**Who it is for**
- Secondary schools and college labs, which buy from our catalogue for programming and mechatronics courses.
- Product: a small tracked robot with a gripper arm and a tilting sensor head, sold as a kit.

**What it must do**
- Drive at 0.15 m/s or more on a level indoor floor, and turn on the spot.
- Follow a black line, with 6 mm or more of clearance between the tracks.
- Reach 180 mm or more from the shoulder to the fingertips. Lift 20 g at full reach without tipping.
- Grip a block standing on the floor, 30 mm high and up to 50 mm wide.
- Tilt the head at least 30° up and 10° down.
- Show coloured light signals on both sides.

**What it must take**
- The school's Raspberry Pi 3: 85 x 56 mm, holes on 58 x 49 mm, 40-pin header.
- Two 18650 cells, 18 x 65 mm, changed without opening the hull.
- Standard camera module, holes on 21 x 12.5 mm.
- Standard ultrasonic module, 45 x 20 mm, two 16 mm cans 26 mm apart.

**Limits**
- Vehicle without the arm: 220 x 150 mm.
- Ready to drive: 1 kg at most.
- Pupils build it with hand tools, without glue or soldering, and can take it apart again.
- Network, screen and USB sockets stay within reach on the built robot.
- One switch stops all drives. A short circuit must not overheat a cell.

**Business**
- 3,000 kits a year.
- Parts cost: about 70 euros, without computer and cells.
- We are a sheet-plastics shop that packs teaching kits. There is money for two small moulds at most, and nobody to assemble robots.

# The design

## What the arm and tracks have to carry

The hardest case is the arm stretched level with 20 g in the claw. I allow 15 g for the upper arm at 32 mm from the shoulder, 45 g for the forearm with two servos at 90 mm, 37 g for the claw with its servo at 148 mm, and the load at 198 mm. Together they ask 0.14 N m of the shoulder. The elbow needs about 0.07 N m.

The tracks have an easier life. For a turn on the spot at a friction of 0.5, an 0.84 kg robot on 129.5 mm of track needs 0.5 × 8.2 N × 0.1295 / 4 = 0.13 N m. With the tracks 100 mm apart, that is 1.3 N a side, or 0.03 N m at a wheel of 20.8 mm pitch radius.

## Twenty-four shapes and only two moulds

A moulded shell would look tidier, but hull, head and arm would use up the mould money several times over. I cut them, and the wheels' discs, from cast acrylic sheet by laser: 24 shapes, 34 pieces, no tooling. Tabs locate the plates, and M3 screws with nuts trapped in T-slots hold many of the joints, so pupils need no glue. Smoked covers let the lamps shine through.

The hull is mostly 5 mm sheet. The arm is 3 mm: in 5 mm it would gain about 22 g, more than its payload. The driven upper-arm link sees 180 N mm at servo stall. At its 9.8 mm waist, less the 3 mm hole, that gives 180 / 47 mm³ = 4 MPa, against the 10 MPa or so usually allowed in cast acrylic under lasting load.

The two moulds go to the track link, of which we need 252,000 a year, and to the motor seat.

## Fitting a 56 mm computer between two tracks

Laid flat above the motors, where its sockets stay open, the computer with its driver board would reach up between the lamp boards. That takes 56 mm plus a 5 mm wall and a 1.6 mm lamp board on each side. The hull would grow from 51 to 69 mm inside, and the robot to just over 150 mm. So the computer stands on edge on its own plate, in the 62 mm between bottom plate and deck. The driver board plugs onto its header.

The cells could lie in a slightly wider hull, but then pupils would have to open it to change them. Each track loop offers 86 mm between the wheels' teeth and about 37 mm between its runs. A 77 x 21 mm holder fits there, screwed to the side cover, and the cell goes in from outside.

## Tracks from one small mould

A rubber belt would need a larger mould, and a damaged one is thrown away whole. I choose rigid HDPE links at 9.25 mm pitch on 1 mm steel pins, 42 to a track. A wheel is two 14-tooth acrylic discs, 20 mm apart on brass standoffs. The 18.8 mm shoes run between the discs, which guide them.

Each rear wheel has an N20 gear motor, rated 0.07 N m and 0.2 N m at stall, against the 0.03 N m of a turn. At 100 rpm the track runs 14 × 9.25 × 100 / 60 = 216 mm/s. The ABS seat is 0.2 mm shallower than the motor, so its screws clamp the motor to the tail plate. A brass coupling turned from hexagon bar grips the D shaft and drives the inner disc by its flats.

The front wheels turn on brass sleeves, clamped by M3 x 45 screws. Each screw sits in a slot with 3 mm of travel, which takes up slack without a spring.

## An arm without a turntable

A turntable would cost a further servo and its bearing. The vehicle already turns on the spot, so it aims the arm. Shoulder, elbow, wrist and claw remain, and a fifth servo of the same type tilts the head: 13 g, metal gears, 0.06 N m steady and 0.18 N m at stall.

Shoulder and elbow each have a servo horn on one side and an M3 screw in a plain hole on the other. The second link steadies the forearm, which would otherwise hang on the servos' bushes.

The lengths are 64 mm from shoulder to elbow, 52.5 mm to the wrist plate, 9.2 mm to the hand, 30.3 mm to the finger pivots and 45.8 mm to the tips: 202 mm in all. One servo drives both fingers, because each is cut in one piece with a 20-tooth gear. At steady torque each tip presses with 0.06 / (2 × 0.046) = 0.65 N. With a friction of 0.3 the pair holds 0.39 N, against 0.2 N for the block.

## A head between two noses

Bottom plate and deck both reach forward to hold one upright bracket with the head servo. Two cheeks carry camera and ultrasonic module. A curved relief in each cheek lets the front axle's nut pass as the head tilts. The line sensor looks through the bottom plate from 9 mm above the floor.

## Power and leads

Five stalled servos, the lamps and the computer take about 5.5 A at 5 V. At 85 % efficiency that is 4.4 A from the 7.4 V pack, and two stalled motors bring it to nearly 7 A. Each cell has a 7 A fuse at its holder. The slide switch works transistors that cut the drives, so it carries little current itself.

The arm's leads cross elbow and shoulder on their axes, where they bend but keep their length, and go down through a window in the deck.

## Order of building

The line sensor and the finished head go on the bottom plate first, then the computer on its plate and the lamp walls. Deck and arm follow as one unit, and their leads are plugged in while both sides are open. Covers, motor plate, wheels and tracks come next, and each cell goes in after its track. Fuses and leads must be soldered before packing; we have nobody for that, so a supplier has to be found.

## Check against the brief

- **Footprint:** met. It is 193 mm long with the head tilted down, and 132 mm wide over the hub screws.
- **Mass:** met on paper. The first budget is 740 g, and the pieces add up to about 840 g, which leaves 160 g below the limit for hub and springs; to be weighed.
- **Speed and turning:** 216 mm/s unloaded. It stays above 0.15 m/s until drag reaches 30 % of stall torque; to be tested, as is the turn.
- **Clearance:** met, 7.6 mm under the pan-head screws.
- **Reach:** met, 202 mm.
- **20 g at full reach:** partly missed: short lifts only. The shoulder needs 0.14 N m, under its stall torque but over twice its steady rating, so it must not hold that pose. The elbow's 0.07 N m is just over its steady rating too. Springs must take at least 0.14 − 0.06 = 0.08 N m off the shoulder and 0.07 − 0.06 = 0.01 N m off the elbow, by the masses I allow; the arm has to be weighed before they are chosen, and their load on the folded arm worked out.
- **Tipping:** met. Arm and load pull with about 117 g at 76 mm ahead of the front axle; at least 640 g lie about 60 mm behind it, a margin of four.
- **Block on the floor:** met. With the upper arm level and the forearm 47° down, the grip lies about 15 mm above the floor. The tips open beyond 100 mm. Even empty, the arm asks about 0.085 N m of the shoulder there, so without springs it must not wait in that pose.
- **Head tilt:** met, 36° up and 15° down.
- **Line and lights:** three floor sensors, and six lamps a side; line following is to be tested.
- **Computer, cells and modules:** met; all fit, and the cells change from outside.
- **Sockets:** partly missed. Network, screen and one USB pair are open; the lower USB pair is behind the tail plate. The kit must include a small hub for the open pair, which adds to the parts cost and needs a place on the hull.
- **Hand tools, no glue or soldering:** met for the pupil. Screws and snaps come apart again; the track pins can be driven out, but a test must show that they grip a second time, or spare links go in the kit.
- **Switch and short circuits:** provided for, to be tested. The cell holders are rated 5 A, so a stall of everything may last only seconds. Pupils won't count them, so the driver board must cut the drives itself when the pack's current stays above 5 A for one second, and keep them off until the switch has been set to off. A heating test on the holders has to show whether that is soon enough. The model below has neither this cut-off nor the springs nor the hub yet, and no kit may be sold without all three, or before that test.
- **Moulds:** met, two.
- **Cost:** not costed, so still open: prices for 3,000 kits, hub, springs and the supplier's soldering included, must be added up against the 70 euros before release. Sheet without tooling, one servo type and no turntable serve it.

Some weak spots stay open. Acrylic cracks if dropped or overtightened, so we must offer spare plates and warn pupils. Hard HDPE may slip on smooth boards; if it does, the links need a softer plastic. The motors' small bearings carry overhung wheels: weight and track pull, 20 mm out, have to be checked against the maker's limit, and above it the coupling needs its own bearing. The grip of the knurled track pins needs a pull test on the first mouldings.

design.py (build123d, millimetres) builds the pieces and their assembly, and ends with product, the parts list, where each made piece names the folder of its shop programs. Its other words: bodies: what moves as one, the first standing still; joins: how the copies of a body hold; joints: a tree, each at 0 in the pose drawn; holds_by: the pair that keeps a setting, or hand, or load; flexible: thin and springy; stops: copies that meet at the end of a range; couples: gears, screws, belts and cables; cables: drawn only; order: each copy with the way it comes from, and how far; show: about six seconds of the product at work; yearly: how many are made in a year; spec: the ratings, loads, sizes and flows of such a product; drives: what moves each axis; tools: tool points with their payload. Part 1 of 3:

FILE: design.py
"""Tracked robot kit with a four-servo arm and a tilting sensor head, of laser-cut acrylic.

The robot faces -y; its right side is -x. Side plates are drawn in (y, z), cross plates in (x, z), level plates in (x, y).
"""
import math

from build123d import *


# ---------------------------------------------------------------- sheet and joints
THIN, THICK = 3, 5  # the two gauges of acrylic
PLAY, SNUG = 0.3, 0.1  # a slot over its tab, in the hull and in head and hand; the gauges are measured for each batch of sheet
LEAD_IN = 0.8  # at the tip of each tab
NIP = 0.2  # cross plates are so much wider than the standoffs beside them, so that the screws clamp them
M2_HOLE, M3_HOLE, M4_HOLE = 2.2, 3.2, 4.2
M3_HOLE_THICK = 3.6  # in 5 mm sheet
PILOT = 1.1  # for the 1.4 tapping screws of the modules
NUT_POCKET = (2.6, 5.7)  # T-slot for an ISO 4032 M3 nut
NUT_H, LOCK_NUT_H, WASHER_T = 2.4, 4, 0.5
END_PLAY = 0.2  # of what turns on a screw
PCB = 1.6

# ---------------------------------------------------------------- tracks and wheels
PITCH, TEETH, RUN_LINKS = 9.25, 14, 14
AXLE_Y, AXLE_Z = RUN_LINKS * PITCH / 2, 24
LINKS = 2 * RUN_LINKS + TEETH  # in each track
PITCH_R = PITCH / 2 / math.sin(math.pi / TEETH)  # of the pins round a wheel
TRACK_X, TRACK_W, SHOE_W = 50, 26, 18.8
SHOE_T, SHOE_IN = 2.4, 1.8  # from the pins to a shoe's outside, and to its smooth inside
SEAM_W, SEAM_LIP = 0.25, 0.5  # between a shoe's round nose and the next shoe, whose lip covers the seam
GATE_FLAT = 0.35  # off the nose's tip, inside the seam: room for the gate's stub
LUG, LUG_AT, LUG_PLAY = (6, SHOE_T + SHOE_IN, 1.7), 1, 0.2  # length, height, corner; its middle lies ahead of its pin
PIN_D, PIN_L, PIN_GRIP, PIN_BORE = 1, 25, 1, 1.2  # free in the nose, at size in the lugs
KNURL_D, KNURL_ROOT_D, KNURL_RIDGES, KNURL_L, KNURL_FROM = 1.1, 0.9, 12, 2, 0.5  # near the outer end of each pin: it bites into that lug
BORE_BACK = 0.08  # so that the pitch holds when the track is taut
FIRST_PIN = 180 / TEETH - math.degrees(LUG_AT / PITCH_R)  # degrees past the foot of a wheel
TREAD_H = AXLE_Z - PITCH_R * math.cos(math.radians(FIRST_PIN)) - SHOE_T
CHEVRON = [(9.7, 4.7), (5.2, 9.3), (2, 9.3), (2, 6.7), (6.8, 1.9)]  # half of its root: ahead of the pin, and off the middle
TREAD_FLANK, TREAD_BLEND, TREAD_SUNK = 20, 0.5, 0.1  # degrees; the radius at its crest; its root lies so far in the shoe, and meets the round nose
DISC_TIP_R, DISC_ROOT_R, TOOTH_ROOT, TOOTH_TIP = 21.75, 18.5, 2.9, 1.9
IDLER_TRAVEL = 3  # of its axle along the cover, to take up the track's slack
WHEEL_GAP, WHEEL_SCREW_R = 20, 10.7
WHEEL_IN, WHEEL_OUT = TRACK_X - WHEEL_GAP / 2 - THIN, TRACK_X + WHEEL_GAP / 2 + THIN
SLEEVE_D, SLEEVE_WALL, AXLE_SPACER = 4, 0.4, 6  # the idlers turn on a sleeve that an M3 screw clamps
SLEEVE_PROUD, WHEEL_POST_AF = 0.6, 5

# ---------------------------------------------------------------- hull
FLOOR_Z, DECK_Z = 10, 77  # undersides
FLOOR_TOP, DECK_TOP = FLOOR_Z + THICK, DECK_Z + THICK
HULL_IN = 25.5
HULL_OUT = HULL_IN + THICK
WALL_IN = HULL_IN - THICK
SLEEVE_L = WHEEL_OUT + SLEEVE_PROUD - HULL_OUT - AXLE_SPACER
MID_Y = 6  # middle of the lamp walls, and the covers' screw
TAB = 11
FLOOR_FRONT, FLOOR_REAR = -57.5, 56
COVER_TAB_YS, LUG_L, LUG_X = (-17, 28), 19, 35
TONGUE_W, TONGUE_END, TONGUE_TAB = 28, 78.5, 20
FLOOR_SCREW_YS, FLOOR_SCREW_LUG, LOW_HEAD = (-45, 45), (64, 9), (5.5, 1.3)  # up into the covers; only the rims of their flat heads stand under the plate
NOSE_W, FLOOR_NOSE_Y, DECK_NOSE_Y = 15, -70, -53
FLOOR_WINDOW = (-9.5, 4.5, -26, 27)
COVER_FRONT, COVER_FOOT, COVER_REAR, COVER_TOP = -76.3, -62, 78, 92.5
COVER_SLOT_Z = (82.5, 87.4)
COVER_SLOT = ((7, 42.5), (4, 39.5))  # from and to, off the middle: lower and upper edge
COVER_WINDOW = [(14.5, 37), (48.5, 37), (48.5, 53), (46, 56), (14.5, 56)]
MOTOR_BAY_Z, LEDGE_Z = 37.5, 57.5
CELL_WAY_Y, CELL_WAY = 33.5, (9, 15)  # behind the holder, for its fuse and leads
DECK_FRONT, DECK_REAR = -37.2, 44
DECK_WINDOW, SCREEN_WINDOW = (-12, 12, -32, -10), (-6.5, 6.5, -10, 14.5)  # for the leads; for an HDMI plug
WALL_HALF, WALL_FOOT, WALL_WAIST, WALL_NOTCH = 27, 25, 17, 11.5
WALL_WINDOW, WALL_WINDOW_Z = (24, 17), 28.5
WALL_ROOM = 0.25  # the deck's notches are so much deeper than a slot, for the thickest sheet
NUT_SEAT = (6, 0.7)  # in the top of each lamp wall: the deck nut lies on it, level with its screw
NUT_AT, T_SLOT_L = 3.4, 8  # T-slots for an M3x12 through 5 mm

# ---------------------------------------------------------------- drive: N20 gear motor, 12 x 10, 3 mm D shaft
MOTOR_W, MOTOR_H, GEARBOX_L, CAN_L, GEARBOX_FRONT, GEARBOX_BACK = 12, 10, 9, 15, 1.5, 1
SHAFT_D, SHAFT_FLAT, SHAFT_L = 3, 2.5, 10
MOTOR_FACE_X = 30
TAIL_Y = AXLE_Y + MOTOR_H / 2  # front of the motor plate
TAIL_TOP, TAIL_SCREW_Z, TAIL_GAP, TAIL_SILL = 64, 45, 28, 35
SEAT_X, SEAT_L, SEAT_WALL, SEAT_EAR_T, SEAT_HOLE_AT, SEAT_HALF = 19.7, 10.4, 1.8, 2.4, 10.6, 13.4
SEAT_RIB_W, SEAT_RIB_H, SEAT_PLAY, SEAT_ROOT_R = 6, 1, 0.2, 0.5
SEAT_H = MOTOR_H - NIP  # its ears stand clear of the plate, so that the screws clamp the motor
DRAFT, SHUT_OFF = 1, 4  # degrees: on the seat's walls, and on its open ends, where the mould's halves meet
COUPLING_X, COUPLING_AF, COUPLING_D, COUPLING_ROUND, COUPLING_HEX_END, COUPLING_STEM_D = 31, 12, 11, 5.8, 12, 9
COUPLING_L = TRACK_X + WHEEL_GAP / 2 - COUPLING_X
COUPLING_BORE_L, COUPLING_TAP_L, COUPLING_SET_AT, COUPLING_EDGE = 11, 8, 3, 0.4

# ---------------------------------------------------------------- supply: holder for one 18650 cell
HOLDER_L, HOLDER_W, HOLDER_H, HOLDER_FLOOR, HOLDER_END, HOLDER_SIDE = 77, 21, 20.5, 2.9, 1.5, 0.9
HOLDER_LIP, HOLDER_LIP_L, HOLDER_SINK = 0.8, 16, 1  # its screw's head lies 1 below the cell
HOLDER_Z = FLOOR_TOP + HOLDER_W / 2
CELL_D, CELL_L, CELL_SHIFT = 18.4, 65, 3
TAG_AT, TAG_W, HOLDER_GROOVE = 5, 2, (4.2, 1.3)  # solder tags through its floor, and the plus leads' way along its back
FUSE_D, FUSE_L, FUSE_WIRE, FUSE_UNDER = 2.4, 7, 0.6, 2  # on the minus tag
SPRING_WIRE, SPRING_CONE, SPRING_SEAT, SPRING_PRESS = 0.7, 25, 0.45, 0.2  # the holder's minus spring

# ---------------------------------------------------------------- main switch: panel slide switch SS-12F15, under the deck
SWITCH_X, SWITCH_Y, SWITCH_BODY, SWITCH_SHEET, SWITCH_PINS = -14.5, 39.5, (10.6, 5.7, 5.5), 0.5, (3, 3)  # the terminals' pitch and length
SWITCH_EARS, SWITCH_SCREW_AT, SWITCH_COLLAR = 19.5, 7.5, 2
KNOB_W, KNOB_H, KNOB_TRAVEL = 3, 9, 3

# ---------------------------------------------------------------- computer (Raspberry Pi 3, HAT pattern 58 x 49) and driver board
PI_L, PI_W, PI_T, HAT_L, BOARD_R = 85, 56, 1.4, 65, 3
PI_HOLES, PI_HOLE_D = [(u, v) for u in (3.5, 61.5) for v in (3.5, 52.5)], 2.7
PI_FRONT, PI_TOP = -29, 73
HEADER_AT, HEADER_PITCH, HEADER_BASE, SOCKET_H = (32.5, 52.5), 2.54, 2.5, 8.5
HAT_GAP, PI_SPACER = HEADER_BASE + SOCKET_H, 3
SERVO_PLUGS = [(5, 10.6 + 8.7 * k) for k in range(5)]  # shoulder, elbow, wrist, claw, head
SONAR_PLUG, LINE_PLUG, LAMP_PLUG, SWITCH_PLUG, MOTOR_PLUG = (11, 30), (11, 43), (61.5, 12.3), (60.75, 20.5), (55.3, 30)
SWITCH_PLUG_PITCH = 1.5  # JST ZH
CELL_PLUGS = ((61.2, 29.2), (61.2, 42.8))  # right, left
PI_CAMERA_PLUG, PI_PLUG_H = (45, 11.5), 5.5
CARRIER_X, CARRIER_ENDS, CARRIER_SCREW_Y = 7.5, (-40, 38), -34.5
CARRIER_MID = CARRIER_X + THIN / 2
CARRIER_TAB_YS, CARRIER_TOP_TAB_Y, SHORT_TAB = (-20, 30), 26, 6
CARRIER_WINDOW, CARD_NOTCH = (40, 40), (18, 18)

# ---------------------------------------------------------------- lamp modules and line sensor
LED_PITCH, LED_ZS, LED_WINDOW = 12, (54.4, 65.6), 6.6
LED_BOARD, LED_SCREW_AT, LED_HOLE = (44, 10.6), LED_PITCH / 2, 1.6
LED_PLUG_AT, LINE_BOARD_PLUG = 18.6, (13.2, 0)
LINE_BOARD, LINE_Y, LINE_SCREW_X, LINE_EYES, LINE_WINDOW = (50, 14), -47.5, 11.5, (-19.5, 0, 19.5), (8, 8)

# ---------------------------------------------------------------- micro servo: 22.4 x 12 case, holes 28 apart, 21-tooth 4.8 spline
SERVO_L, SERVO_W, SERVO_EARS, EAR_T, EAR_PITCH = 22.4, 12, 32.2, 2.5, 28
SERVO_DOWN, SERVO_UP, SERVO_BOSS_TOP, SPLINE_TOP, SERVO_AX = 20, 4.2, 8, 11, 6  # from the ears' underside
SERVO_MID = SERVO_AX - SERVO_L / 2
EAR_XS = (SERVO_MID - EAR_PITCH / 2, SERVO_MID + EAR_PITCH / 2)
SERVO_WINDOW = (23, 12.5)
LABEL_BED, LABEL_Z = (18, 0.3, 11), -8  # a shallow panel in each flank
SPLINE_D, SPLINE_TEETH = 4.8, 21
HORN_TOP, HORN_T, HORN_REACH, HORN_SCREW_R, HORN_SLOT_FROM, HORN_SLOT_W = 11.7, 1.5, 17.5, 14.5, 5.5, 2.3
HORN_SCREW = (2.2, 5)  # flat-ended: its full thread goes through the horn, and the claw's passes under the hand's cheek

# ---------------------------------------------------------------- head
HEAD_Y, HEAD_Z = -60, 55  # tilt axis
HEAD_UP, HEAD_DOWN = 36, 15  # degrees
AXLE_RELIEF = 8.5  # width of the way for the idler's nut, in each cheek's rear edge
HEAD_POST_L = 35
HEAD_IN = (HEAD_POST_L + NIP) / 2
BRACKET_X = HORN_TOP - HEAD_IN  # its right face, where the servo's ears lie
BRACKET_MID = BRACKET_X + THICK / 2
BRACKET_NOSE, BRACKET_FRONT, BRACKET_REAR, BRACKET_SCREW_Y, BRACKET_TAB_Y, BRACKET_TOP_TAB = -69.5, -66.7, -31, -60.8, -34, (-44.5, 9)
LEAD_WINDOW, LEAD_WINDOW_Y, LEAD_WINDOW_Z = (10, 30), -42, 52
HEAD_POST_Y, HEAD_POST_ZS = -73.5, (76, 86)
CAMERA_Y, CAMERA_PLATE_Z, CAMERA_TAB = -94.2, (69.7, 95.3), (82.6, 10)
LENS_Z, LENS_WINDOW = 81.8, 8.7
CAMERA_HOLES = [(x, z) for x in (-10.5, 10.5) for z in (80.8, 93.3)]  # Raspberry Pi camera, 21 x 12.5
SONAR_Y, SONAR_PLATE_Z, SONAR_Z, SONAR_TAB = -82.3, (19.7, 68.2), 44, 12
CAN_D, CAN_PITCH, CAN_H, CRYSTAL_X = 16, 26, 10, -7.4  # HC-SR04
SONAR_HOLES = [(x, z) for x in (-8.6, 8.6) for z in (-21, 21)]
CHEEK = [(-76.5, 16), (-68, 16), (-52, 40), (-46, 68), (-46, 77), (-70.8, 101.8), (-88, 101.8), (-94.1, 95.6), (-94.1, 90.8), (-96.5, 88.4),
         (-96.5, 76.8), (-94.1, 74.4), (-94.1, 69.9), (-85, 61), (-85, 24.4)]
CHEEK_FRONT_WINDOW = [(-76.1, 96.7), (-86.4, 96.7), (-89.4, 93.6), (-89.4, 90.9), (-86.9, 88.4), (-86.9, 76.8), (-89.4, 74.3), (-89.4, 72), (-85.5, 68.3),
                      (-76.1, 68.3), (-76.1, 72.4), (-78.4, 74.7), (-78.4, 87.4), (-76.1, 89.8)]
CHEEK_REAR_WINDOW = [(-70.9, 95), (-64.7, 88.8), (-64.7, 66.5), (-70.9, 72.6), (-68.5, 75), (-68.5, 87.4), (-70.9, 89.8)]

# ---------------------------------------------------------------- arm
SHOULDER_Y, SHOULDER_Z = -21.2, 121.3
FOREARM_POST_L, UPRIGHT_W, UPRIGHT_TAB = 30, 25, 5
ARM_IN = (FOREARM_POST_L + NIP) / 2
ARM_OUT = ARM_IN + THIN
LINK_L, LINK_R, LINK_WAIST, LINK_ANGLE = 64, 10, 9.8, 33.7
ELBOW_Y = SHOULDER_Y + LINK_L * math.cos(math.radians(LINK_ANGLE))
ELBOW_Z = SHOULDER_Z + LINK_L * math.sin(math.radians(LINK_ANGLE))
FOREARM_EDGE = [(-12, 10, 9.5), (4, 10, 30), (26, 7.6, 70), (46, 10.3, 25), (57.6, 10.3, 4)]  # from the elbow: along, across, radius
FOREARM_POST, FOREARM_SQUARE, FOREARM_EYE, WRIST_PLATE_AT, WRIST_TAB = 27.1, 39.5, 46.8, 52.5, 12
WRIST_Y, WRIST_Z = ELBOW_Y - WRIST_PLATE_AT, ELBOW_Z + 3.2  # back of the wrist plate; the roll axis
WRIST_PLATE_Z = (-22.3, 13)

# ---------------------------------------------------------------- claw; places are forward from the back of the hand plate, and up from the roll axis
HAND_Y = WRIST_Y + EAR_T - HORN_TOP
HAND_POST_L, HAND_PLATE_Z, HAND_TAB = 40, (-8.4, 5.5), (-2.9, 9)
HAND_IN = (HAND_POST_L + NIP) / 2
PALM_Z, PALM_TAB = -8.2, (17.5, 10)
HAND_POSTS = [(10.3, 7.6), (0.8, -12.2)]
HAND_CHEEK = [(-2.7, -17.5, 3.4), (12.3, -10.8, 6), (28.2, -11.8, 4.4), (28.2, -1.6, 4.4), (12.4, -3.4, 3.2), (14.2, 14.2, 3.4), (1, 5.4, 3), (-2.7, 1.6)]
GEAR_M, GEAR_TEETH, BACKLASH = 1, 20, 0.15
FINGER_X, FINGER_AT = GEAR_M * GEAR_TEETH / 2, 30.3
PALM_FRONT, PALM_CORNER = 43.2, 5.5
FINGER_POST = 6
FINGER_BACK = [(14.2, 14.6), (15.2, 26.3), (1.3, 44.4), (-2.4, 45.8)]  # outward, forward
FINGER_INSIDE = [(8, 24.8), (7.7, 16.8), (3.5, 9), (0, 0)]
SERRATIONS, SERRATION_PITCH, SERRATION_H = 4, 1.9, 1.1
FINGER_HORN_ANGLE = 37

SUB = Mode.SUBTRACT
UP = (Align.CENTER, Align.CENTER, Align.MIN)
DOWN = (Align.CENTER, Align.CENTER, Align.MAX)
SIDES = (-1, 1)  # right, left
FLOOR_SCREWS = [(s * (HULL_IN + THICK / 2), y) for s in SIDES for y in FLOOR_SCREW_YS]


# ================================================================ features that the plates share
def profile(points):
    """A face through the points; a third number rounds that corner."""
    if sum(a[0] * b[1] - b[0] * a[1] for a, b in zip(points, points[1:] + points[:1])) < 0:
        points = points[::-1]
    with BuildSketch(mode=Mode.PRIVATE) as face:
        Polygon(*[p[:2] for p in points], align=None)
        for x, y, r in (p for p in points if len(p) == 3):
            fillet(face.vertices().sort_by_distance((x, y, 0))[0], r)
    return face.sketch


def mirrored(half):
    """An outline from its half at +x."""
    return half + [(-p[0], *p[1:]) for p in half[::-1]]


def box(x0, x1, y0, y1, mode=Mode.ADD):
    with Locations(((x0 + x1) / 2, (y0 + y1) / 2)):
        Rectangle(abs(x1 - x0), abs(y1 - y0), mode=mode)


def holes(d, *places):
    with Locations(*places):
        Circle(d / 2, mode=SUB)


def tab(at, angle, width, length):
    """From an edge outward."""
    half = [(0, width / 2), (length - LEAD_IN, width / 2), (length, width / 2 - LEAD_IN)]
    with Locations(Location(at, angle)):
        add(profile(half + [(x, -y) for x, y in half[::-1]]))


def side_tabs(half_width, y, width, length):
    """Of a cross plate, into the cheeks at both sides."""
    for s in SIDES:
        tab((s * half_width, y), 90 - 90 * s, width, length)


def slots(w, h, *places, play=PLAY):
    """Openings for tabs of w x h."""
    with Locations(*places):
        Rectangle(w + play, h + play, mode=SUB)


def narrow_slots(length, *places, play=PLAY):
    """For tabs of the thin sheet in the thick one."""
    slots(THIN, length, *places, play=play)
    holes(M3_HOLE_THICK, *places)  # room for the beam at the middle


def t_slot(at, angle, width):
    """Screw channel and nut pocket, from an edge inward."""
    with Locations(Location(at, angle)):
        box(-1, T_SLOT_L, -width / 2, width / 2, SUB)
        box(NUT_AT, NUT_AT + NUT_POCKET[0], -NUT_POCKET[1] / 2, NUT_POCKET[1] / 2, SUB)


def servo_seat(at, angle):
    """Window and ear holes of a servo whose shaft lies at that place."""
    with Locations(Location(at, angle)):
        with Locations((SERVO_MID, 0)):
            Rectangle(*SERVO_WINDOW, mode=SUB)
        holes(M2_HOLE, *[(x, 0) for x in EAR_XS])


def horn_seat(at, angle):
    """Hole for the horn's centre screw, and slot for the screw in its arm."""
    with Locations(Location(at, angle)):
        Circle(M2_HOLE / 2, mode=SUB)
        with Locations(((HORN_SLOT_FROM + HORN_SCREW_R) / 2, 0)):
            SlotCenterToCenter(HORN_SCREW_R - HORN_SLOT_FROM, HORN_SLOT_W, mode=SUB)


# ================================================================ hull
def make_bottom_plate():
    nose = NOSE_W / 2
    with BuildPart() as plate:
        with BuildSketch():
            add(profile(mirrored([(HULL_OUT, FLOOR_FRONT, 1), (HULL_OUT, FLOOR_REAR, 1), (TONGUE_W / 2, FLOOR_REAR), (TONGUE_W / 2, TONGUE_END, 2)])))
            with Locations(*[(0, y) for y in COVER_TAB_YS]):
                add(profile(mirrored([(LUG_X - 2, -LUG_L / 2), (LUG_X, 2 - LUG_L / 2), (LUG_X, LUG_L / 2 - 2), (LUG_X - 2, LUG_L / 2)])))
            with Locations(*[(0, y) for y in FLOOR_SCREW_YS]):
                RectangleRounded(*FLOOR_SCREW_LUG, 1.4)
            with Locations((BRACKET_MID, 0)):
                add(profile(mirrored([(nose - 4, FLOOR_NOSE_Y), (nose, FLOOR_NOSE_Y + 4), (nose, FLOOR_FRONT)])))
            slots(THICK, TAB, *[(s * (HULL_IN + THICK / 2), y) for s in SIDES for y in COVER_TAB_YS])
            slots(THICK, TAB, *[(s * (WALL_IN + THICK / 2), MID_Y) for s in SIDES])
            slots(TONGUE_TAB, THICK, (0, TAIL_Y + THICK / 2))
            slots(THICK, SHORT_TAB, (BRACKET_MID, BRACKET_TAB_Y))
            narrow_slots(SHORT_TAB, *[(CARRIER_MID, y) for y in CARRIER_TAB_YS])
            box(*FLOOR_WINDOW, SUB)
            with Locations(*[(x, LINE_Y) for x in LINE_EYES]):  # the line sensor's eyes reach through these, to 9 above the floor
                Rectangle(*LINE_WINDOW, mode=SUB)
            holes(M3_HOLE_THICK, (BRACKET_MID, BRACKET_SCREW_Y), (CARRIER_MID, CARRIER_SCREW_Y), (-LINE_SCREW_X, LINE_Y), *FLOOR_SCREWS)
        extrude(amount=THICK)
    return plate.part


def make_side_cover():
    ledge = TAIL_Y - PLAY
    with BuildPart() as cover:
        with BuildSketch():
            add(profile([(COVER_FOOT, FLOOR_TOP), (COVER_FOOT, FLOOR_Z), (COVER_FRONT + 4, FLOOR_Z), (COVER_FRONT, FLOOR_Z + 4), (COVER_FRONT, 50.5), (-57, DECK_TOP),
                         (-44.3, DECK_TOP), (-38.3, COVER_TOP), (51, COVER_TOP), (ledge, 62.5), (ledge, LEDGE_Z), (COVER_REAR - 2, LEDGE_Z),
                         (COVER_REAR, LEDGE_Z - 2), (COVER_REAR, MOTOR_BAY_Z, 2), (FLOOR_REAR, MOTOR_BAY_Z, 3), (FLOOR_REAR, FLOOR_TOP)]))
            for y in COVER_TAB_YS:
                tab((y, FLOOR_TOP), -90, TAB, THICK)
            (low, high), (z0, z1) = COVER_SLOT, COVER_SLOT_Z
            for s in SIDES:
                add(profile([(MID_Y + s * low[0], z0), (MID_Y + s * low[1], z0), (MID_Y + s * high[1], z1), (MID_Y + s * high[0], z1)]), mode=SUB)
            add(profile(COVER_WINDOW), mode=SUB)
            for y in FLOOR_SCREW_YS:
                t_slot((y, FLOOR_TOP), 90, M3_HOLE_THICK)
            holes(M3_HOLE_THICK, (MID_Y, DECK_Z + THICK / 2), (TAIL_Y + THICK / 2, TAIL_SCREW_Z), (0, HOLDER_Z))
            with Locations((-AXLE_Y, AXLE_Z)):
                SlotCenterToCenter(IDLER_TRAVEL, M3_HOLE_THICK, mode=SUB)
            with Locations((CELL_WAY_Y, HOLDER_Z)):
                RectangleRounded(*CELL_WAY, 1.5, mode=SUB)
        extrude(amount=THICK)
    return cover.part


def make_lamp_wall():
    with BuildPart() as wall:
        with BuildSketch():
            add(profile(mirrored([(WALL_FOOT, FLOOR_TOP), (WALL_FOOT, 20), (WALL_WAIST, 37), (WALL_WAIST, 58), (WALL_HALF, 60), (WALL_HALF, DECK_Z)])))
            tab((0, FLOOR_TOP), -90, TAB, THICK)
            for s in SIDES:
                tab((s * (WALL_HALF + WALL_NOTCH) / 2, DECK_Z), 90, WALL_HALF - WALL_NOTCH, THICK)
            box(-NUT_SEAT[0] / 2, NUT_SEAT[0] / 2, DECK_Z - NUT_SEAT[1], DECK_Z, SUB)
            with Locations((0, WALL_WINDOW_Z)):
                RectangleRounded(*WALL_WINDOW, 1.5, mode=SUB)
            with Locations(*[(0, z) for z in LED_ZS]):
                with GridLocations(LED_PITCH, 0, 3, 1):  # a window for each lamp
                    Rectangle(LED_WINDOW, LED_WINDOW, mode=SUB)
                holes(PILOT, (-LED_SCREW_AT, 0), (LED_SCREW_AT, 0))
        extrude(amount=THICK)
    return wall.part


def make_deck():
    nose, tab_y = NOSE_W / 2, (UPRIGHT_W - UPRIGHT_TAB) / 2
    with BuildPart() as deck:
        with BuildSketch():
            add(profile(mirrored([(HULL_IN, DECK_FRONT, 1), (HULL_IN, DECK_REAR, 1)])))
            with Locations((BRACKET_MID, 0)):
                add(profile(mirrored([(nose - 2, DECK_NOSE_Y), (nose, DECK_NOSE_Y + 2), (nose, DECK_FRONT)])))
            slots(THICK + 2 * WALL_ROOM, WALL_HALF - WALL_NOTCH, *[(s * (WALL_IN + THICK / 2), MID_Y + k * (WALL_HALF + WALL_NOTCH) / 2) for s in SIDES for k in SIDES])
            for s in SIDES:
                t_slot((s * HULL_IN, MID_Y), 90 + 90 * s, M3_HOLE_THICK)
                with Locations((s * (ARM_IN + THIN / 2), SHOULDER_Y)):
                    narrow_slots(UPRIGHT_TAB, (0, -tab_y), (0, tab_y))
                    Circle(M3_HOLE_THICK / 2, mode=SUB)
            slots(THICK, BRACKET_TOP_TAB[1], (BRACKET_MID, BRACKET_TOP_TAB[0]))
            narrow_slots(TAB, (CARRIER_MID, CARRIER_TOP_TAB_Y))
            box(*DECK_WINDOW, SUB)
            box(*SCREEN_WINDOW, SUB)
            with Locations((SWITCH_X, SWITCH_Y)):
                Rectangle(KNOB_W + KNOB_TRAVEL + 1, KNOB_W + 1, mode=SUB)
                holes(M2_HOLE, (-SWITCH_SCREW_AT, 0), (SWITCH_SCREW_AT, 0))
        extrude(amount=THICK)
    return deck.part


def make_motor_plate():
    straddle, ear = TONGUE_W / 2 + PLAY, LEDGE_Z + 1
    with BuildPart() as plate:
        with BuildSketch():
            add(profile(mirrored([(straddle, FLOOR_TOP), (straddle, FLOOR_Z + LEAD_IN), (straddle + LEAD_IN, FLOOR_Z), (HULL_IN, FLOOR_Z, 1),
                                  (HULL_IN, ear), (HULL_OUT, ear), (HULL_OUT, TAIL_TOP - 1.5), (HULL_OUT - 1.5, TAIL_TOP),
                                  (TAIL_GAP / 2, TAIL_TOP, 2), (TAIL_GAP / 2, TAIL_SILL, 1)])))  # the gap takes network and USB plugs
            tab((0, FLOOR_TOP), -90, TONGUE_TAB, THICK)
            for s in SIDES:
                t_slot((s * HULL_IN, TAIL_SCREW_Z), 90 + 90 * s, M3_HOLE_THICK)
                holes(M2_HOLE, *[(s * SEAT_X, AXLE_Z + k * SEAT_HOLE_AT) for k in SIDES])
        extrude(amount=THICK)
    return plate.part


def make_computer_plate():
    with BuildPart() as plate:
        with BuildSketch():
            add(profile([(CARRIER_ENDS[0], FLOOR_TOP), (CARRIER_ENDS[1], FLOOR_TOP), (CARRIER_ENDS[1], DECK_Z), (PI_FRONT - 1, DECK_Z), (PI_FRONT - 1, 32), (CARRIER_ENDS[0], 25)]))
            for y in CARRIER_TAB_YS:
                tab((y, FLOOR_TOP), -90, SHORT_TAB, THICK)
            tab((CARRIER_TOP_TAB_Y, DECK_Z), 90, TAB, THICK)
            t_slot((CARRIER_SCREW_Y, FLOOR_TOP), 90, M3_HOLE)
            with Locations((PI_FRONT - 1, PI_TOP - PI_W / 2)):
                RectangleRounded(*CARD_NOTCH, 4, mode=SUB)  # for a finger at the memory card
                with Locations((PI_L / 2 - 5, 0)):
                    RectangleRounded(*CARRIER_WINDOW, 4, mode=SUB)  # air behind the processor
            holes(PI_HOLE_D, *[(PI_FRONT + u, PI_TOP - v) for u, v in PI_HOLES])
        extrude(amount=THIN)
    return plate.part


# ================================================================ head
def make_head_bracket():
    arch = (LINE_Y - LINE_BOARD[1] / 2 - 1, LINE_Y + LINE_BOARD[1] / 2 + 1)
    tab_y, tab_l = BRACKET_TOP_TAB
    with BuildPart() as bracket:
        with BuildSketch():
            add(profile([(BRACKET_FRONT, FLOOR_TOP), (arch[0], FLOOR_TOP), (arch[0], 23, 2), (arch[1], 23, 2), (arch[1], FLOOR_TOP), (BRACKET_REAR, FLOOR_TOP),
                         (BRACKET_REAR, DECK_Z), (-52, DECK_Z), (-55, 72), (-66, 68.5), (BRACKET_NOSE, 65), (BRACKET_NOSE, 34), (BRACKET_FRONT, 27)]))
            tab((BRACKET_TAB_Y, FLOOR_TOP), -90, SHORT_TAB, THICK)
            tab((tab_y, DECK_Z), 90, tab_l, THICK)
            t_slot((BRACKET_SCREW_Y, FLOOR_TOP), 90, M3_HOLE_THICK)
            servo_seat((HEAD_Y, HEAD_Z), 90)
            with Locations((BRACKET_NOSE, HEAD_Z + SERVO_MID)):  # open to the front, so that the servo slides in with its lead on
                Rectangle(SERVO_W, SERVO_WINDOW[0], mode=SUB)
            with Locations((LEAD_WINDOW_Y, LEAD_WINDOW_Z)):  # way for the leads
                RectangleRounded(*LEAD_WINDOW, 3, mode=SUB)
        extrude(amount=THICK)
    return bracket.part


def axle_way():
    """The arc that the idler's axle describes on a cheek as the head tilts, from its foremost setting on."""
    ahead, below = AXLE_Y + HEAD_Y, HEAD_Z - AXLE_Z
    start = 270 - math.degrees(math.atan2(ahead + IDLER_TRAVEL / 2, below)) - HEAD_DOWN
    with BuildLine(mode=Mode.PRIVATE) as way:
        CenterArc((HEAD_Y, HEAD_Z), math.hypot(ahead, below), start, HEAD_DOWN + HEAD_UP)
    return way.edge()


def make_head_cheek():
    with BuildPart() as cheek:
        with BuildSketch():
            add(profile(CHEEK))
            add(profile(CHEEK_FRONT_WINDOW), mode=SUB)
            add(profile(CHEEK_REAR_WINDOW), mode=SUB)
            SlotArc(axle_way(), AXLE_RELIEF, mode=SUB)
            slots(THICK, CAMERA_TAB[1], (CAMERA_Y + THICK / 2, CAMERA_TAB[0]), play=SNUG)
            narrow_slots(SONAR_TAB, (SONAR_Y + THIN / 2, SONAR_Z), play=SNUG)
            holes(M3_HOLE_THICK, *[(HEAD_POST_Y, z) for z in HEAD_POST_ZS])
            holes(HORN_SLOT_W, (HEAD_Y, HEAD_Z), (HEAD_Y, HEAD_Z - HORN_SCREW_R))  # for the horn
        extrude(amount=THICK)
    return cheek.part


def make_camera_plate():
    with BuildPart() as plate:
        with BuildSketch():
            box(-HEAD_IN, HEAD_IN, *CAMERA_PLATE_Z)
            side_tabs(HEAD_IN, *CAMERA_TAB, THICK)
            with Locations((0, LENS_Z)):
                Rectangle(LENS_WINDOW, LENS_WINDOW, mode=SUB)
            holes(PILOT, *CAMERA_HOLES)
        extrude(amount=THICK)
    return plate.part


def make_sonar_plate():
    with BuildPart() as plate:
        with BuildSketch():
            box(-HEAD_IN, HEAD_IN, *SONAR_PLATE_Z)
            side_tabs(HEAD_IN, SONAR_Z, SONAR_TAB, THICK)
            with Locations((0, SONAR_Z)):
                holes(CAN_D + 0.5, (0, -CAN_PITCH / 2), (0, CAN_PITCH / 2))
                with Locations((CRYSTAL_X, 0)):
                    SlotOverall(11, 4.2, rotation=90, mode=SUB)
                holes(PILOT, *SONAR_HOLES)
        extrude(amount=THIN)
    return plate.part


# ================================================================ arm
def upright_blank():
    """About the shoulder axis."""
    foot, half = DECK_TOP - SHOULDER_Z, UPRIGHT_W / 2
    Circle(half)
    box(-half, half, foot, 0)
    for s in SIDES:
        tab((s * (half - UPRIGHT_TAB / 2), foot), -90, UPRIGHT_TAB, THICK - PLAY)
    t_slot((0, foot), 90, M3_HOLE)


def make_pivot_upright():
    with BuildPart() as upright:
        with BuildSketch():
            upright_blank()
            Circle(M3_HOLE / 2, mode=SUB)
        extrude(amount=THIN)
    return upright.part


def make_servo_upright():
    with BuildPart() as upright:
        with BuildSketch():
            upright_blank()
            servo_seat((0, 0), 90)
        extrude(amount=THIN)
    return upright.part


def link_blank():
    """Two round ends and a waist of tangent arcs; the shoulder is at the origin."""
    half, mid = LINK_WAIST / 2, LINK_L / 2
    arc = (mid**2 + half**2 - LINK_R**2) / (2 * (LINK_R - half))
    x, y = mid * LINK_R / (arc + LINK_R), (arc + half) * LINK_R / (arc + LINK_R)
    corners = [(x, -y), (mid, -half), (LINK_L - x, -y), (LINK_L + LINK_R, 0), (LINK_L - x, y), (mid, half), (x, y), (-LINK_R, 0), (x, -y)]
    with BuildLine(mode=Mode.PRIVATE) as rim:
        for k in range(0, 8, 2):
            ThreePointArc(*corners[k:k + 3])
    make_face(rim.edges())
    holes(3, (mid, 0))


def make_pivot_link():
    with BuildPart() as link:
        with BuildSketch():
            link_blank()
            holes(M3_HOLE, (0, 0), (LINK_L, 0))
        extrude(amount=THIN)
    return link.part


def make_horn_link():
    with BuildPart() as link:
        with BuildSketch():
            link_blank()
            horn_seat((0, 0), 0)
            horn_seat((LINK_L, 0), 180)
        extrude(amount=THIN)
    return link.part


def forearm_blank():
    """Along x from the elbow."""
    add(profile(FOREARM_EDGE + [(x, -y, r) for x, y, r in FOREARM_EDGE[::-1]]))
    holes(M3_HOLE, (FOREARM_POST, 0), (FOREARM_EYE, 0))
    with Locations((FOREARM_SQUARE, 0)):
        Rectangle(5, 5, mode=SUB)
    slots(THIN, WRIST_TAB, (WRIST_PLATE_AT + THIN / 2, 0), play=SNUG)
    box(WRIST_PLATE_AT - 1, WRIST_PLATE_AT, -2.8, 2.8, SUB)


def make_pivot_forearm():
    with BuildPart() as side:
        with BuildSketch():
            forearm_blank()
            Circle(M3_HOLE / 2, mode=SUB)
        extrude(amount=THIN)
    return side.part


def make_servo_forearm():
    with BuildPart() as side:
        with BuildSketch():
            forearm_blank()
            servo_seat((0, 0), 180)
        extrude(amount=THIN)
    return side.part


def make_wrist_plate():
    low, high = WRIST_PLATE_Z
    with BuildPart() as plate:
        with BuildSketch():
            add(profile(mirrored([(ARM_IN - 1.5, low, 9), (ARM_IN, -11), (ARM_IN, high, 8)])))
            side_tabs(ARM_IN, ELBOW_Z - WRIST_Z, WRIST_TAB, THIN)
            servo_seat((0, 0), 90)
        extrude(amount=THIN)
    return plate.part


# ================================================================ claw
def make_hand_plate():
    with BuildPart() as plate:
        with BuildSketch():
            box(-HAND_IN, HAND_IN, *HAND_PLATE_Z)
            side_tabs(HAND_IN, *HAND_TAB, THIN)
            horn_seat((0, 0), 0)
        extrude(amount=THIN)
    return plate.part


def make_hand_cheek():
    with BuildPart() as cheek:
        with BuildSketch():
            add(profile(HAND_CHEEK))
            slots(THIN, HAND_TAB[1], (THIN / 2, HAND_TAB[0]), play=SNUG)
            slots(PALM_TAB[1], THIN, (PALM_TAB[0], PALM_Z + THIN / 2), play=SNUG)
            holes(M3_HOLE, *HAND_POSTS)
        extrude(amount=THIN)
    return cheek.part


def make_palm():
    """Forward is -y."""
    with BuildPart() as palm:
        with BuildSketch():
            add(profile(mirrored([(HAND_IN, -THIN), (HAND_IN, -PALM_FRONT, PALM_CORNER)])))
            side_tabs(HAND_IN, -PALM_TAB[0], PALM_TAB[1], THIN)
            servo_seat((-FINGER_X, -FINGER_AT), -90)
            holes(M3_HOLE, (FINGER_X, -FINGER_AT))
        extrude(amount=THIN)
    return palm.part


def gear(start):
    """Involute teeth of 20 degrees, each flank as one arc; the first tooth points to the angle start."""
    pitch_r = GEAR_M * GEAR_TEETH / 2
    base, root, tip = pitch_r * math.cos(math.radians(20)), pitch_r - 1.25 * GEAR_M, pitch_r + GEAR_M
    involute = lambda r: math.tan(math.acos(base / r)) - math.acos(base / r)
    half = lambda r: (math.pi * GEAR_M - BACKLASH) / (4 * pitch_r) + involute(pitch_r) - involute(max(r, base))
    at = lambda k, r, s: (r * math.cos(a := math.radians(start + 360 * k / GEAR_TEETH) + s * half(r)), r * math.sin(a))
    with BuildLine(mode=Mode.PRIVATE) as rim:
        for k in range(GEAR_TEETH):
            ThreePointArc(at(k, base, -1), at(k, pitch_r, -1), at(k, tip, -1))
            Line(at(k, tip, -1), at(k, tip, 1))
            ThreePointArc(at(k, tip, 1), at(k, pitch_r, 1), at(k, base, 1))
            Polyline(at(k, base, 1), at(k, root, 1), at(k + 1, root, -1), at(k + 1, base, -1))
    make_face(rim.edges())


def finger_blank(side):
    """About its pivot; forward is -y."""
    start, (x, tip) = 180 / GEAR_TEETH if side > 0 else 0, FINGER_BACK[-1]
    gear(start)
    root = Vector(FINGER_X + 0.85 * GEAR_M, 0).rotate(Axis.Z, start + 360 / GEAR_TEETH)  # the back grows from the second tooth
    saw = [(x - SERRATION_H * (k % 2), tip - k * SERRATION_PITCH / 2) for k in range(1, 2 * SERRATIONS + 1)]
    add(profile([(side * u, -v) for u, v in [(root.X, root.Y), *FINGER_BACK, *saw, *FINGER_INSIDE]]))


def make_driven_finger():
    with BuildPart() as finger:
        with BuildSketch():
            finger_blank(-1)
            horn_seat((0, 0), -90 - FINGER_HORN_ANGLE)
        extrude(amount=THIN)
    return finger.part


def make_idle_finger():
    with BuildPart() as finger:
        with BuildSketch():
            finger_blank(1)
            Circle(M3_HOLE / 2, mode=SUB)
        extrude(amount=THIN)
    return finger.part


# ================================================================ wheels, tracks and drive
def disc_blank():
    Circle(DISC_ROOT_R)
    foot = DISC_ROOT_R - 0.2
    with PolarLocations(0, TEETH, start_angle=90):
        add(profile([(foot, -TOOTH_ROOT / 2), (DISC_TIP_R, -TOOTH_TIP / 2), (DISC_TIP_R, TOOTH_TIP / 2), (foot, TOOTH_ROOT / 2)]))
    holes(M3_HOLE, (0, -WHEEL_SCREW_R), (0, WHEEL_SCREW_R))


def make_wheel_disc():
    with BuildPart() as disc:
        with BuildSketch():
            disc_blank()
            Circle(M4_HOLE / 2, mode=SUB)
        extrude(amount=THIN)
    return disc.part


def make_inner_drive_disc():
    with BuildPart() as disc:
        with BuildSketch():
            disc_blank()
            RegularPolygon((COUPLING_AF + PLAY) / 2, 6, major_radius=False, mode=SUB)  # the coupling drives it
        extrude(amount=THIN)
    return disc.part


def make_axle_sleeve():
    with BuildPart() as sleeve:
        with BuildSketch():
            Circle(SLEEVE_D / 2)
            Circle(SLEEVE_D / 2 - SLEEVE_WALL, mode=SUB)
        extrude(amount=SLEEVE_L)
    return sleeve.part


def shoe_socket():
    """The room behind a shoe, in which the nose of the link before it turns."""
    radius = SHOE_T + SEAM_W
    with BuildSketch(mode=Mode.PRIVATE) as socket:
        Circle(radius)
        box(-radius, radius, 0, radius)
        box(-radius, math.sqrt(radius**2 - (SHOE_T - SEAM_LIP) ** 2), -radius, 0)
    return socket.sketch


def make_track_link():
    """The pin is pressed through its lugs at the origin, and the next link's pin turns in its nose; x runs along the track, y inward.
    The sprockets' teeth enter between the lugs, and the shoe runs between the discs, which guide it."""
    edge, lug = SHOE_W / 2, (LUG_AT, LUG[1] / 2 - SHOE_T)
    with BuildPart() as link:
        with BuildSketch():  # shoe
            with Locations((PITCH, 0)):
                Circle(SHOE_T)
            box(PITCH - SHOE_T, PITCH + SHOE_T, SHOE_IN, SHOE_T, SUB)
            box(PITCH + SHOE_T - GATE_FLAT, PITCH + SHOE_T, -SHOE_T, SHOE_T, SUB)
            box(0, PITCH, -SHOE_T, SHOE_IN)
            add(shoe_socket(), mode=SUB)
        extrude(amount=edge, both=True)
        with BuildSketch(Plane.XZ.offset(SHOE_T - TREAD_SUNK)):
            add(profile(CHEVRON + [(x, -z) for x, z in CHEVRON[::-1]]))
        extrude(amount=TREAD_H + TREAD_SUNK, taper=TREAD_FLANK)
        fillet(link.faces().sort_by(Axis.Y)[0].edges(), TREAD_BLEND)
        for s in SIDES:
            with BuildSketch(Plane.XY.offset(s * TRACK_W / 2)):  # lug
                with Locations(lug):
                    RectangleRounded(*LUG)
            extrude(amount=s * (edge + LUG_PLAY - TRACK_W / 2))
            with BuildSketch(Plane.XY.offset(s * edge)):  # its root on the shoe
                with Locations(lug):
                    RectangleRounded(*LUG)
                box(-LUG[0], 0, -SHOE_T, SHOE_T, SUB)
                add(shoe_socket(), mode=SUB)
            extrude(amount=s * LUG_PLAY)
        Cylinder(PIN_GRIP / 2, TRACK_W, mode=SUB)
        with Locations((PITCH - BORE_BACK, 0)):
            Cylinder(PIN_BORE / 2, TRACK_W, mode=SUB)
    return link.part


def link_places():
    """From pin to pin, anticlockwise from the drive wheel's foot."""
    wheel = [Vector(AXLE_Y, 0) + Vector(0, -PITCH_R).rotate(Axis.Z, FIRST_PIN + 360 * k / TEETH) for k in range(TEETH // 2 + 1)]
    half = wheel + [wheel[-1] - Vector(k * PITCH, 0) for k in range(1, RUN_LINKS)]
    pins = half + [-p for p in half]
    return [Location((a.X, a.Y), math.degrees(math.atan2(b.Y - a.Y, b.X - a.X))) for a, b in zip(pins, pins[1:] + pins[:1])]


def make_coupling():
    """Along z from the motor's end: 3 mm bore for the D shaft, two M4 set screws, a hexagon for the inner disc, and M4 in the stem's end for the outer one."""
    r, stem, corner, e = COUPLING_D / 2, COUPLING_STEM_D / 2, COUPLING_AF / math.sqrt(3), COUPLING_EDGE
    with BuildPart() as coupling:
        with BuildSketch():
            RegularPolygon(COUPLING_AF / 2, 6, major_radius=False)
        extrude(amount=COUPLING_L)
        with BuildSketch(Plane.XZ):
            add(profile([(0, 0), (r - e, 0), (r, e), (r, COUPLING_ROUND), (corner - 1, COUPLING_ROUND), (corner + 0.2, COUPLING_ROUND + 1.2),
                         (corner + 0.2, COUPLING_HEX_END - 1.2), (corner - 1, COUPLING_HEX_END), (stem, COUPLING_HEX_END), (stem, COUPLING_L - e), (stem - e, COUPLING_L),
                         (0, COUPLING_L)]))
        revolve(axis=Axis.Z, mode=Mode.INTERSECT)
        Cylinder(SHAFT_D / 2 + 0.01, COUPLING_BORE_L, align=UP, mode=SUB)
        Cone(SHAFT_D / 2 + e, SHAFT_D / 2, e, align=UP, mode=SUB)
        with Locations((0, 0, COUPLING_L)):
            Cylinder(2, COUPLING_TAP_L, align=DOWN, mode=SUB)
            Cylinder(1.65, COUPLING_TAP_L + 2.5, align=DOWN, mode=SUB)
        with Locations((0, 0, COUPLING_SET_AT)):
            Cylinder(2, COUPLING_D, rotation=(90, 0, 0), mode=SUB)
    return coupling.part


def seat_tunnel():
    """The motor's room, with its draft."""
    half = (MOTOR_W + SEAT_PLAY) / 2
    return profile(mirrored([(half + SEAT_H * math.tan(math.radians(DRAFT)), 0), (half, SEAT_H)]))


def seat_ends():
    """The saddle from the side; both ends lean in."""
    high = SEAT_H + SEAT_WALL
    lean, back, face = high * math.tan(math.radians(SHUT_OFF)), -SEAT_L / 2, MOTOR_FACE_X - SEAT_X
    return profile([(back, 0), (face, 0), (face - lean, high), (back + lean, high)])

def make_motor_seat():
    """A saddle; z = 0 is the underside of its ears, and y runs toward the shaft. A rib stands between the gearbox's plates."""
    outside, face = seat_tunnel().bounding_box().max.X + SEAT_WALL, MOTOR_FACE_X - SEAT_X
    with BuildPart() as seat:
        with BuildSketch():
            box(-outside, outside, -SEAT_L / 2, face)
        extrude(amount=SEAT_H + SEAT_WALL, taper=DRAFT)
        with BuildSketch():
            RectangleRounded(2 * SEAT_HALF, SEAT_L, 2)
        extrude(amount=SEAT_EAR_T, taper=DRAFT)
        fillet(seat.edges().filter_by(Axis.Y).filter_by_position(Axis.Z, SEAT_EAR_T - 0.1, SEAT_EAR_T + 0.1).filter_by_position(Axis.X, -outside, outside), SEAT_ROOT_R)
        with BuildSketch(Plane.YZ):
            add(seat_ends())
        extrude(amount=2 * SEAT_HALF, both=True, mode=Mode.INTERSECT)
        with BuildSketch(Plane.XZ):
            add(seat_tunnel())
        extrude(amount=2 * SEAT_L, both=True, mode=SUB)
        with BuildSketch(Plane.XY.offset(SEAT_H)):
            box(-SEAT_RIB_W / 2, SEAT_RIB_W / 2, face - GEARBOX_L + GEARBOX_BACK + SEAT_PLAY / 2, face - GEARBOX_FRONT - SEAT_PLAY / 2)
        extrude(amount=-SEAT_RIB_H, taper=DRAFT)
        with Locations((-SEAT_HOLE_AT, 0, 0), (SEAT_HOLE_AT, 0, 0)):
            Cylinder(M2_HOLE / 2, SEAT_EAR_T, align=UP, mode=SUB)
    return seat.part


# ================================================================ the maker's boards, bare
def make_driver_board():
    with BuildPart() as board:
        with BuildSketch():
            RectangleRounded(HAT_L, PI_W, BOARD_R, align=Align.MIN)
            holes(PI_HOLE_D, *PI_HOLES)
        extrude(amount=PCB)
    return board.part


def make_lamp_board():
    with BuildPart() as board:
        with BuildSketch():
            RectangleRounded(*LED_BOARD, 1)
            holes(LED_HOLE, (-LED_SCREW_AT, 0), (LED_SCREW_AT, 0))
        extrude(amount=PCB)
    return board.part


def make_line_board():
    with BuildPart() as board:
        with BuildSketch():
            RectangleRounded(*LINE_BOARD, 1)
            holes(M3_HOLE, (-LINE_SCREW_X, 0))
        extrude(amount=PCB)
    return board.part


# ================================================================ bought units
def make_servo_case():
    with BuildPart() as case:
        with BuildSketch(Plane.XY.offset(-SERVO_DOWN)):
            with Locations((SERVO_MID, 0)):
                RectangleRounded(SERVO_L, SERVO_W, 0.6)
        extrude(amount=SERVO_DOWN + SERVO_UP)
        for z in (-1.5, 5.5 - SERVO_DOWN):  # seams of lid and floor
            with BuildSketch(Plane.XY.offset(z)):
                with Locations((SERVO_MID, 0)):
                    Rectangle(SERVO_L + 1, SERVO_W + 1)
                    RectangleRounded(SERVO_L - 0.4, SERVO_W - 0.4, 0.4, mode=SUB)
            extrude(amount=0.25, mode=SUB)
        with Locations(*[(SERVO_MID, s * SERVO_W / 2, LABEL_Z) for s in SIDES]):
            Box(*LABEL_BED, mode=SUB)
        with BuildSketch():
            with Locations((SERVO_MID, 0)):
                RectangleRounded(SERVO_EARS, SERVO_W, 1)
            holes(M2_HOLE, *[(x, 0) for x in EAR_XS])
        extrude(amount=EAR_T)
        with BuildSketch(Plane.XY.offset(SERVO_UP)):
            Circle(5.8)
            with Locations((-6.6, 0)):
                Circle(2.8)
        extrude(amount=SERVO_BOSS_TOP - SERVO_UP)
        with Locations((0, 0, SERVO_BOSS_TOP)):
            Cylinder(SPLINE_D / 2 + 0.04, 3, align=DOWN, mode=SUB)
        with Locations((SERVO_AX, 0, 4 - SERVO_DOWN)):  # the lead's outlet
            Box(3, 4, 1.8, mode=SUB)
    return case.part


def spline(more):
    radii = (SPLINE_D / 2 + more, SPLINE_D / 2 - 0.3 + more)
    Polygon(*[(radii[k % 2] * math.cos(k * math.pi / SPLINE_TEETH), radii[k % 2] * math.sin(k * math.pi / SPLINE_TEETH)) for k in range(2 * SPLINE_TEETH)], align=None)


def make_servo_output():
    with BuildPart() as output:
        with Locations((0, 0, SERVO_BOSS_TOP - 2.9)):
            Cylinder(SPLINE_D / 2, 3.2, align=UP)
        with BuildSketch(Plane.XY.offset(SPLINE_TOP)):
            spline(0)
        extrude(amount=SERVO_BOSS_TOP - SPLINE_TOP)
        with Locations((0, 0, SPLINE_TOP)):
            Cylinder(1, 5, align=DOWN, mode=SUB)
    return output.part


def make_servo_horn():
    hub = SERVO_BOSS_TOP + 0.5
    with BuildPart() as horn:
        with Locations((0, 0, hub)):
            Cylinder(3.6, HORN_TOP - hub, align=UP)
        with BuildSketch(Plane.XY.offset(HORN_TOP - HORN_T)):
            add(profile([(0, -3), (HORN_REACH, -2.1, 2), (HORN_REACH, 2.1, 2), (0, 3)]))
            holes(1.6, (HORN_SCREW_R, 0))
            holes(1, (6.5, 0), (9, 0), (11.5, 0))
        extrude(amount=HORN_T)
        with BuildSketch(Plane.XY.offset(hub)):
            spline(0.02)
        extrude(amount=SPLINE_TOP - hub, mode=SUB)
        Cylinder(1.1, HORN_TOP, align=UP, mode=SUB)
    return horn.part


def make_motor():
    end = -GEARBOX_L - CAN_L
    with BuildPart() as motor:
        Box(MOTOR_W, MOTOR_H, GEARBOX_FRONT, align=DOWN)
        with Locations((0, 0, -GEARBOX_L)):
            Box(MOTOR_W, MOTOR_H, GEARBOX_BACK, align=UP)
        with Locations((4.9, -3.9, -0.5), (-4.9, 3.9, -0.5)):  # posts between the gearbox plates
            Cylinder(1, GEARBOX_L - 1, align=DOWN)
        with Locations((-1.8, -1.8, 0.8 - GEARBOX_L)):
            Cylinder(2.9, 3.2, align=UP)
        Cylinder(2, 0.8, align=UP)
        Cylinder(SHAFT_D / 2 + 0.03, 4, mode=SUB)
        with BuildSketch(Plane.XY.offset(-GEARBOX_L)):
            Circle(MOTOR_W / 2)
            Rectangle(MOTOR_W + 1, MOTOR_H, mode=Mode.INTERSECT)
        extrude(amount=-CAN_L)
        with Locations((0, 0, end)):
            Cylinder(2.5, 1, align=DOWN)
        with Locations((-4, 0, end), (4, 0, end)):  # terminals
            Box(0.4, 1.8, 3, align=DOWN)
    return motor.part


def make_motor_shaft():
    with BuildPart() as shaft:
        with Locations((0, 0, -4.5)):
            Cylinder(SHAFT_D / 2, SHAFT_L + 4.5, align=UP)
            Cylinder(3.7, 2.8, align=UP)  # the last gear
        with Locations((SHAFT_FLAT, 0, 1)):
            Box(SHAFT_D, SHAFT_D, SHAFT_L, align=UP, mode=SUB)
    return shaft.part


def make_cell_holder():
    wall, lip = HOLDER_W / 2 - HOLDER_SIDE, HOLDER_FLOOR + CELL_D / 2 + 3
    with BuildPart() as tray:
        with BuildSketch():
            RectangleRounded(HOLDER_L, HOLDER_W, 0.6)
        extrude(amount=HOLDER_H)
        with Locations((0, 0, HOLDER_FLOOR)):
            Box(HOLDER_L - 2 * HOLDER_END, HOLDER_W - 2 * HOLDER_SIDE, HOLDER_H, align=UP, mode=SUB)
            Cylinder(3.4, HOLDER_SINK, align=DOWN, mode=SUB)
        with Locations((0, 0, HOLDER_FLOOR - HOLDER_SINK)):
            CounterSinkHole(M3_HOLE / 2, 3.4, counter_sink_angle=90)
        with BuildSketch(Plane.YZ):  # lips that the cell snaps behind
            for s in SIDES:
                add(profile([(s * wall, lip - 1.4), (s * (wall - HOLDER_LIP), lip), (s * wall, lip + 2.5)]))
        extrude(amount=HOLDER_LIP_L / 2, both=True)
        with Locations((0, -TAG_AT, 0)):
            Box(HOLDER_L - 2 * HOLDER_END, *HOLDER_GROOVE, align=UP, mode=SUB)
        with Locations(*[(s * (HOLDER_L / 2 - HOLDER_END - 0.3), -s * TAG_AT, 0) for s in SIDES]):
            Box(0.6, TAG_W + PLAY, HOLDER_FLOOR, align=UP, mode=SUB)
    return tray.part


def make_cell_contacts():
    """Plus stud at +x, and a conical spring at -x that presses on the cell; each has a solder tag."""
    wall, axis = HOLDER_L / 2 - HOLDER_END, HOLDER_FLOOR + CELL_D / 2
    room = wall + CELL_SHIFT - CELL_L / 2
    height = room - SPRING_SEAT - SPRING_WIRE / 2 + SPRING_PRESS
    coil = Helix(pitch=height / 3, height=height, radius=5.5, cone_angle=-SPRING_CONE)
    with BuildPart() as spring:
        with BuildSketch(Plane(coil @ 0, z_dir=coil % 0)):
            Circle(SPRING_WIRE / 2)
        sweep(path=coil, is_frenet=True)
    with BuildPart() as contacts:
        with Locations(*[(s * (wall - 0.2), 0, axis) for s in SIDES]):
            Box(0.4, 14, 13)
        for s, under in ((1, -0.2), (-1, FUSE_UNDER + 1)):
            with Locations((s * (wall - 0.2), -s * TAG_AT, axis)):
                Box(0.4, TAG_W, axis + under, align=DOWN)
        with Locations(Location((wall, 0, axis), (0, -90, 0))):
            Cylinder(3, wall - CELL_SHIFT - CELL_L / 2, align=UP)
        with Locations(Location((SPRING_SEAT - wall, 0, axis), (0, 90, 0))):
            add(spring.part)
    return contacts.part


def make_cell():
    with BuildPart() as cell:
        Cylinder(CELL_D / 2, CELL_L - 1.2, align=UP)
        fillet(cell.edges().filter_by(GeomType.CIRCLE), 0.5)
        Cylinder(3.3, CELL_L, align=UP)
    return cell.part


def make_fuse():
    """With its wires cut short."""
    with BuildPart() as fuse:
        Cylinder(FUSE_D / 2, FUSE_L)
        fillet(fuse.edges().filter_by(GeomType.CIRCLE), 0.6)
        Cylinder(FUSE_WIRE / 2, 2 * TAG_AT + TAG_W)
    return fuse.part


def make_switch():
    """z = 0 is the face of its ears, which have tapped collars."""
    length, width, height = SWITCH_BODY
    with BuildPart() as switch:
        Box(*SWITCH_BODY, align=DOWN)
        with BuildSketch():
            RectangleRounded(SWITCH_EARS, width, 1)
        extrude(amount=-SWITCH_SHEET)
        with GridLocations(2 * SWITCH_SCREW_AT, 0, 2, 1):
            Cylinder(1.6, SWITCH_COLLAR, align=DOWN)
            Cylinder(1, SWITCH_COLLAR, align=DOWN, mode=SUB)
        Box(KNOB_W + KNOB_TRAVEL + PLAY, KNOB_W + SNUG, SWITCH_SHEET, align=DOWN, mode=SUB)
        with Locations((0, 0, -SWITCH_SHEET)):
            Box(length - 2 * SWITCH_SHEET, width - 2 * SWITCH_SHEET, height / 2, align=DOWN, mode=SUB)
        with Locations((0, 0, -height)):
            with GridLocations(SWITCH_PINS[0], 0, 3, 1):
                Box(0.4, 1.5, SWITCH_PINS[1], align=DOWN)
    return switch.part


def make_switch_knob():
    length, width, height = SWITCH_BODY
    with BuildPart() as knob:
        with Locations((0, 0, -SWITCH_SHEET - SNUG / 2)):
            Box(length - 2 * SWITCH_SHEET - KNOB_TRAVEL, width - 2 * SWITCH_SHEET - SNUG, height / 2 - SNUG, align=DOWN)
        with Locations((0, 0, KNOB_H)):
            Box(KNOB_W, KNOB_W, KNOB_H + 1, align=DOWN)
        chamfer(knob.edges().group_by(Axis.Z)[-1], 0.3)
    return knob.part


def header_pins():
    return [(HEADER_AT[0] + (k - 9.5) * HEADER_PITCH, HEADER_AT[1] + s * HEADER_PITCH / 2) for k in range(20) for s in SIDES]


def make_computer():
    with BuildPart() as board:
        with BuildSketch():
            RectangleRounded(PI_L, PI_W, BOARD_R, align=Align.MIN)
            holes(PI_HOLE_D, *PI_HOLES)
        extrude(amount=PI_T)
        for u, v, w, d, h in ((*HEADER_AT, 50.8, 5, HEADER_BASE), (27, 31, 14, 14, 1.4), (57, 35, 9, 9, 1), (*PI_CAMERA_PLUG, 4, 21, PI_PLUG_H), (4, 28, 4, 21, PI_PLUG_H), (53.5, 6, 7, 12, 6)):
            with Locations((u, v, PI_T)):  # header, processor, hub, camera and display sockets, audio jack
                Box(w, d, h, align=UP)
        with Locations(*[(u, v, PI_T) for u, v in header_pins()]):
            Box(0.64, 0.64, HEADER_BASE + 6, align=UP)
        with Locations((4.5, 28, 0)):  # memory card
            Box(14, 12, 1.5, align=DOWN)
    return board.part


def make_computer_sockets():
    with BuildPart() as sockets:
        for u, v, w, d, h in ((76.5, 10.25, 21, 16, 13.5), (78.5, 29, 17, 13.2, 15.6), (78.5, 47, 17, 13.2, 15.6), (32, 4.5, 15, 11.5, 6.3), (10.6, 2, 7.6, 5.6, 2.8)):
            with Locations((u, v, PI_T)):  # network, two USB stacks, HDMI, power
                Box(w, d, h, align=UP)
        with Locations(*[(PI_L + 2, v, PI_T + z) for v in (29, 47) for z in (4, 12)]):
            Box(18, 12.2, 5.2, mode=SUB)
        with Locations((PI_L + 2, 10.25, PI_T + 6.5)):
            Box(24, 11.8, 8.5, mode=SUB)
    return sockets.part
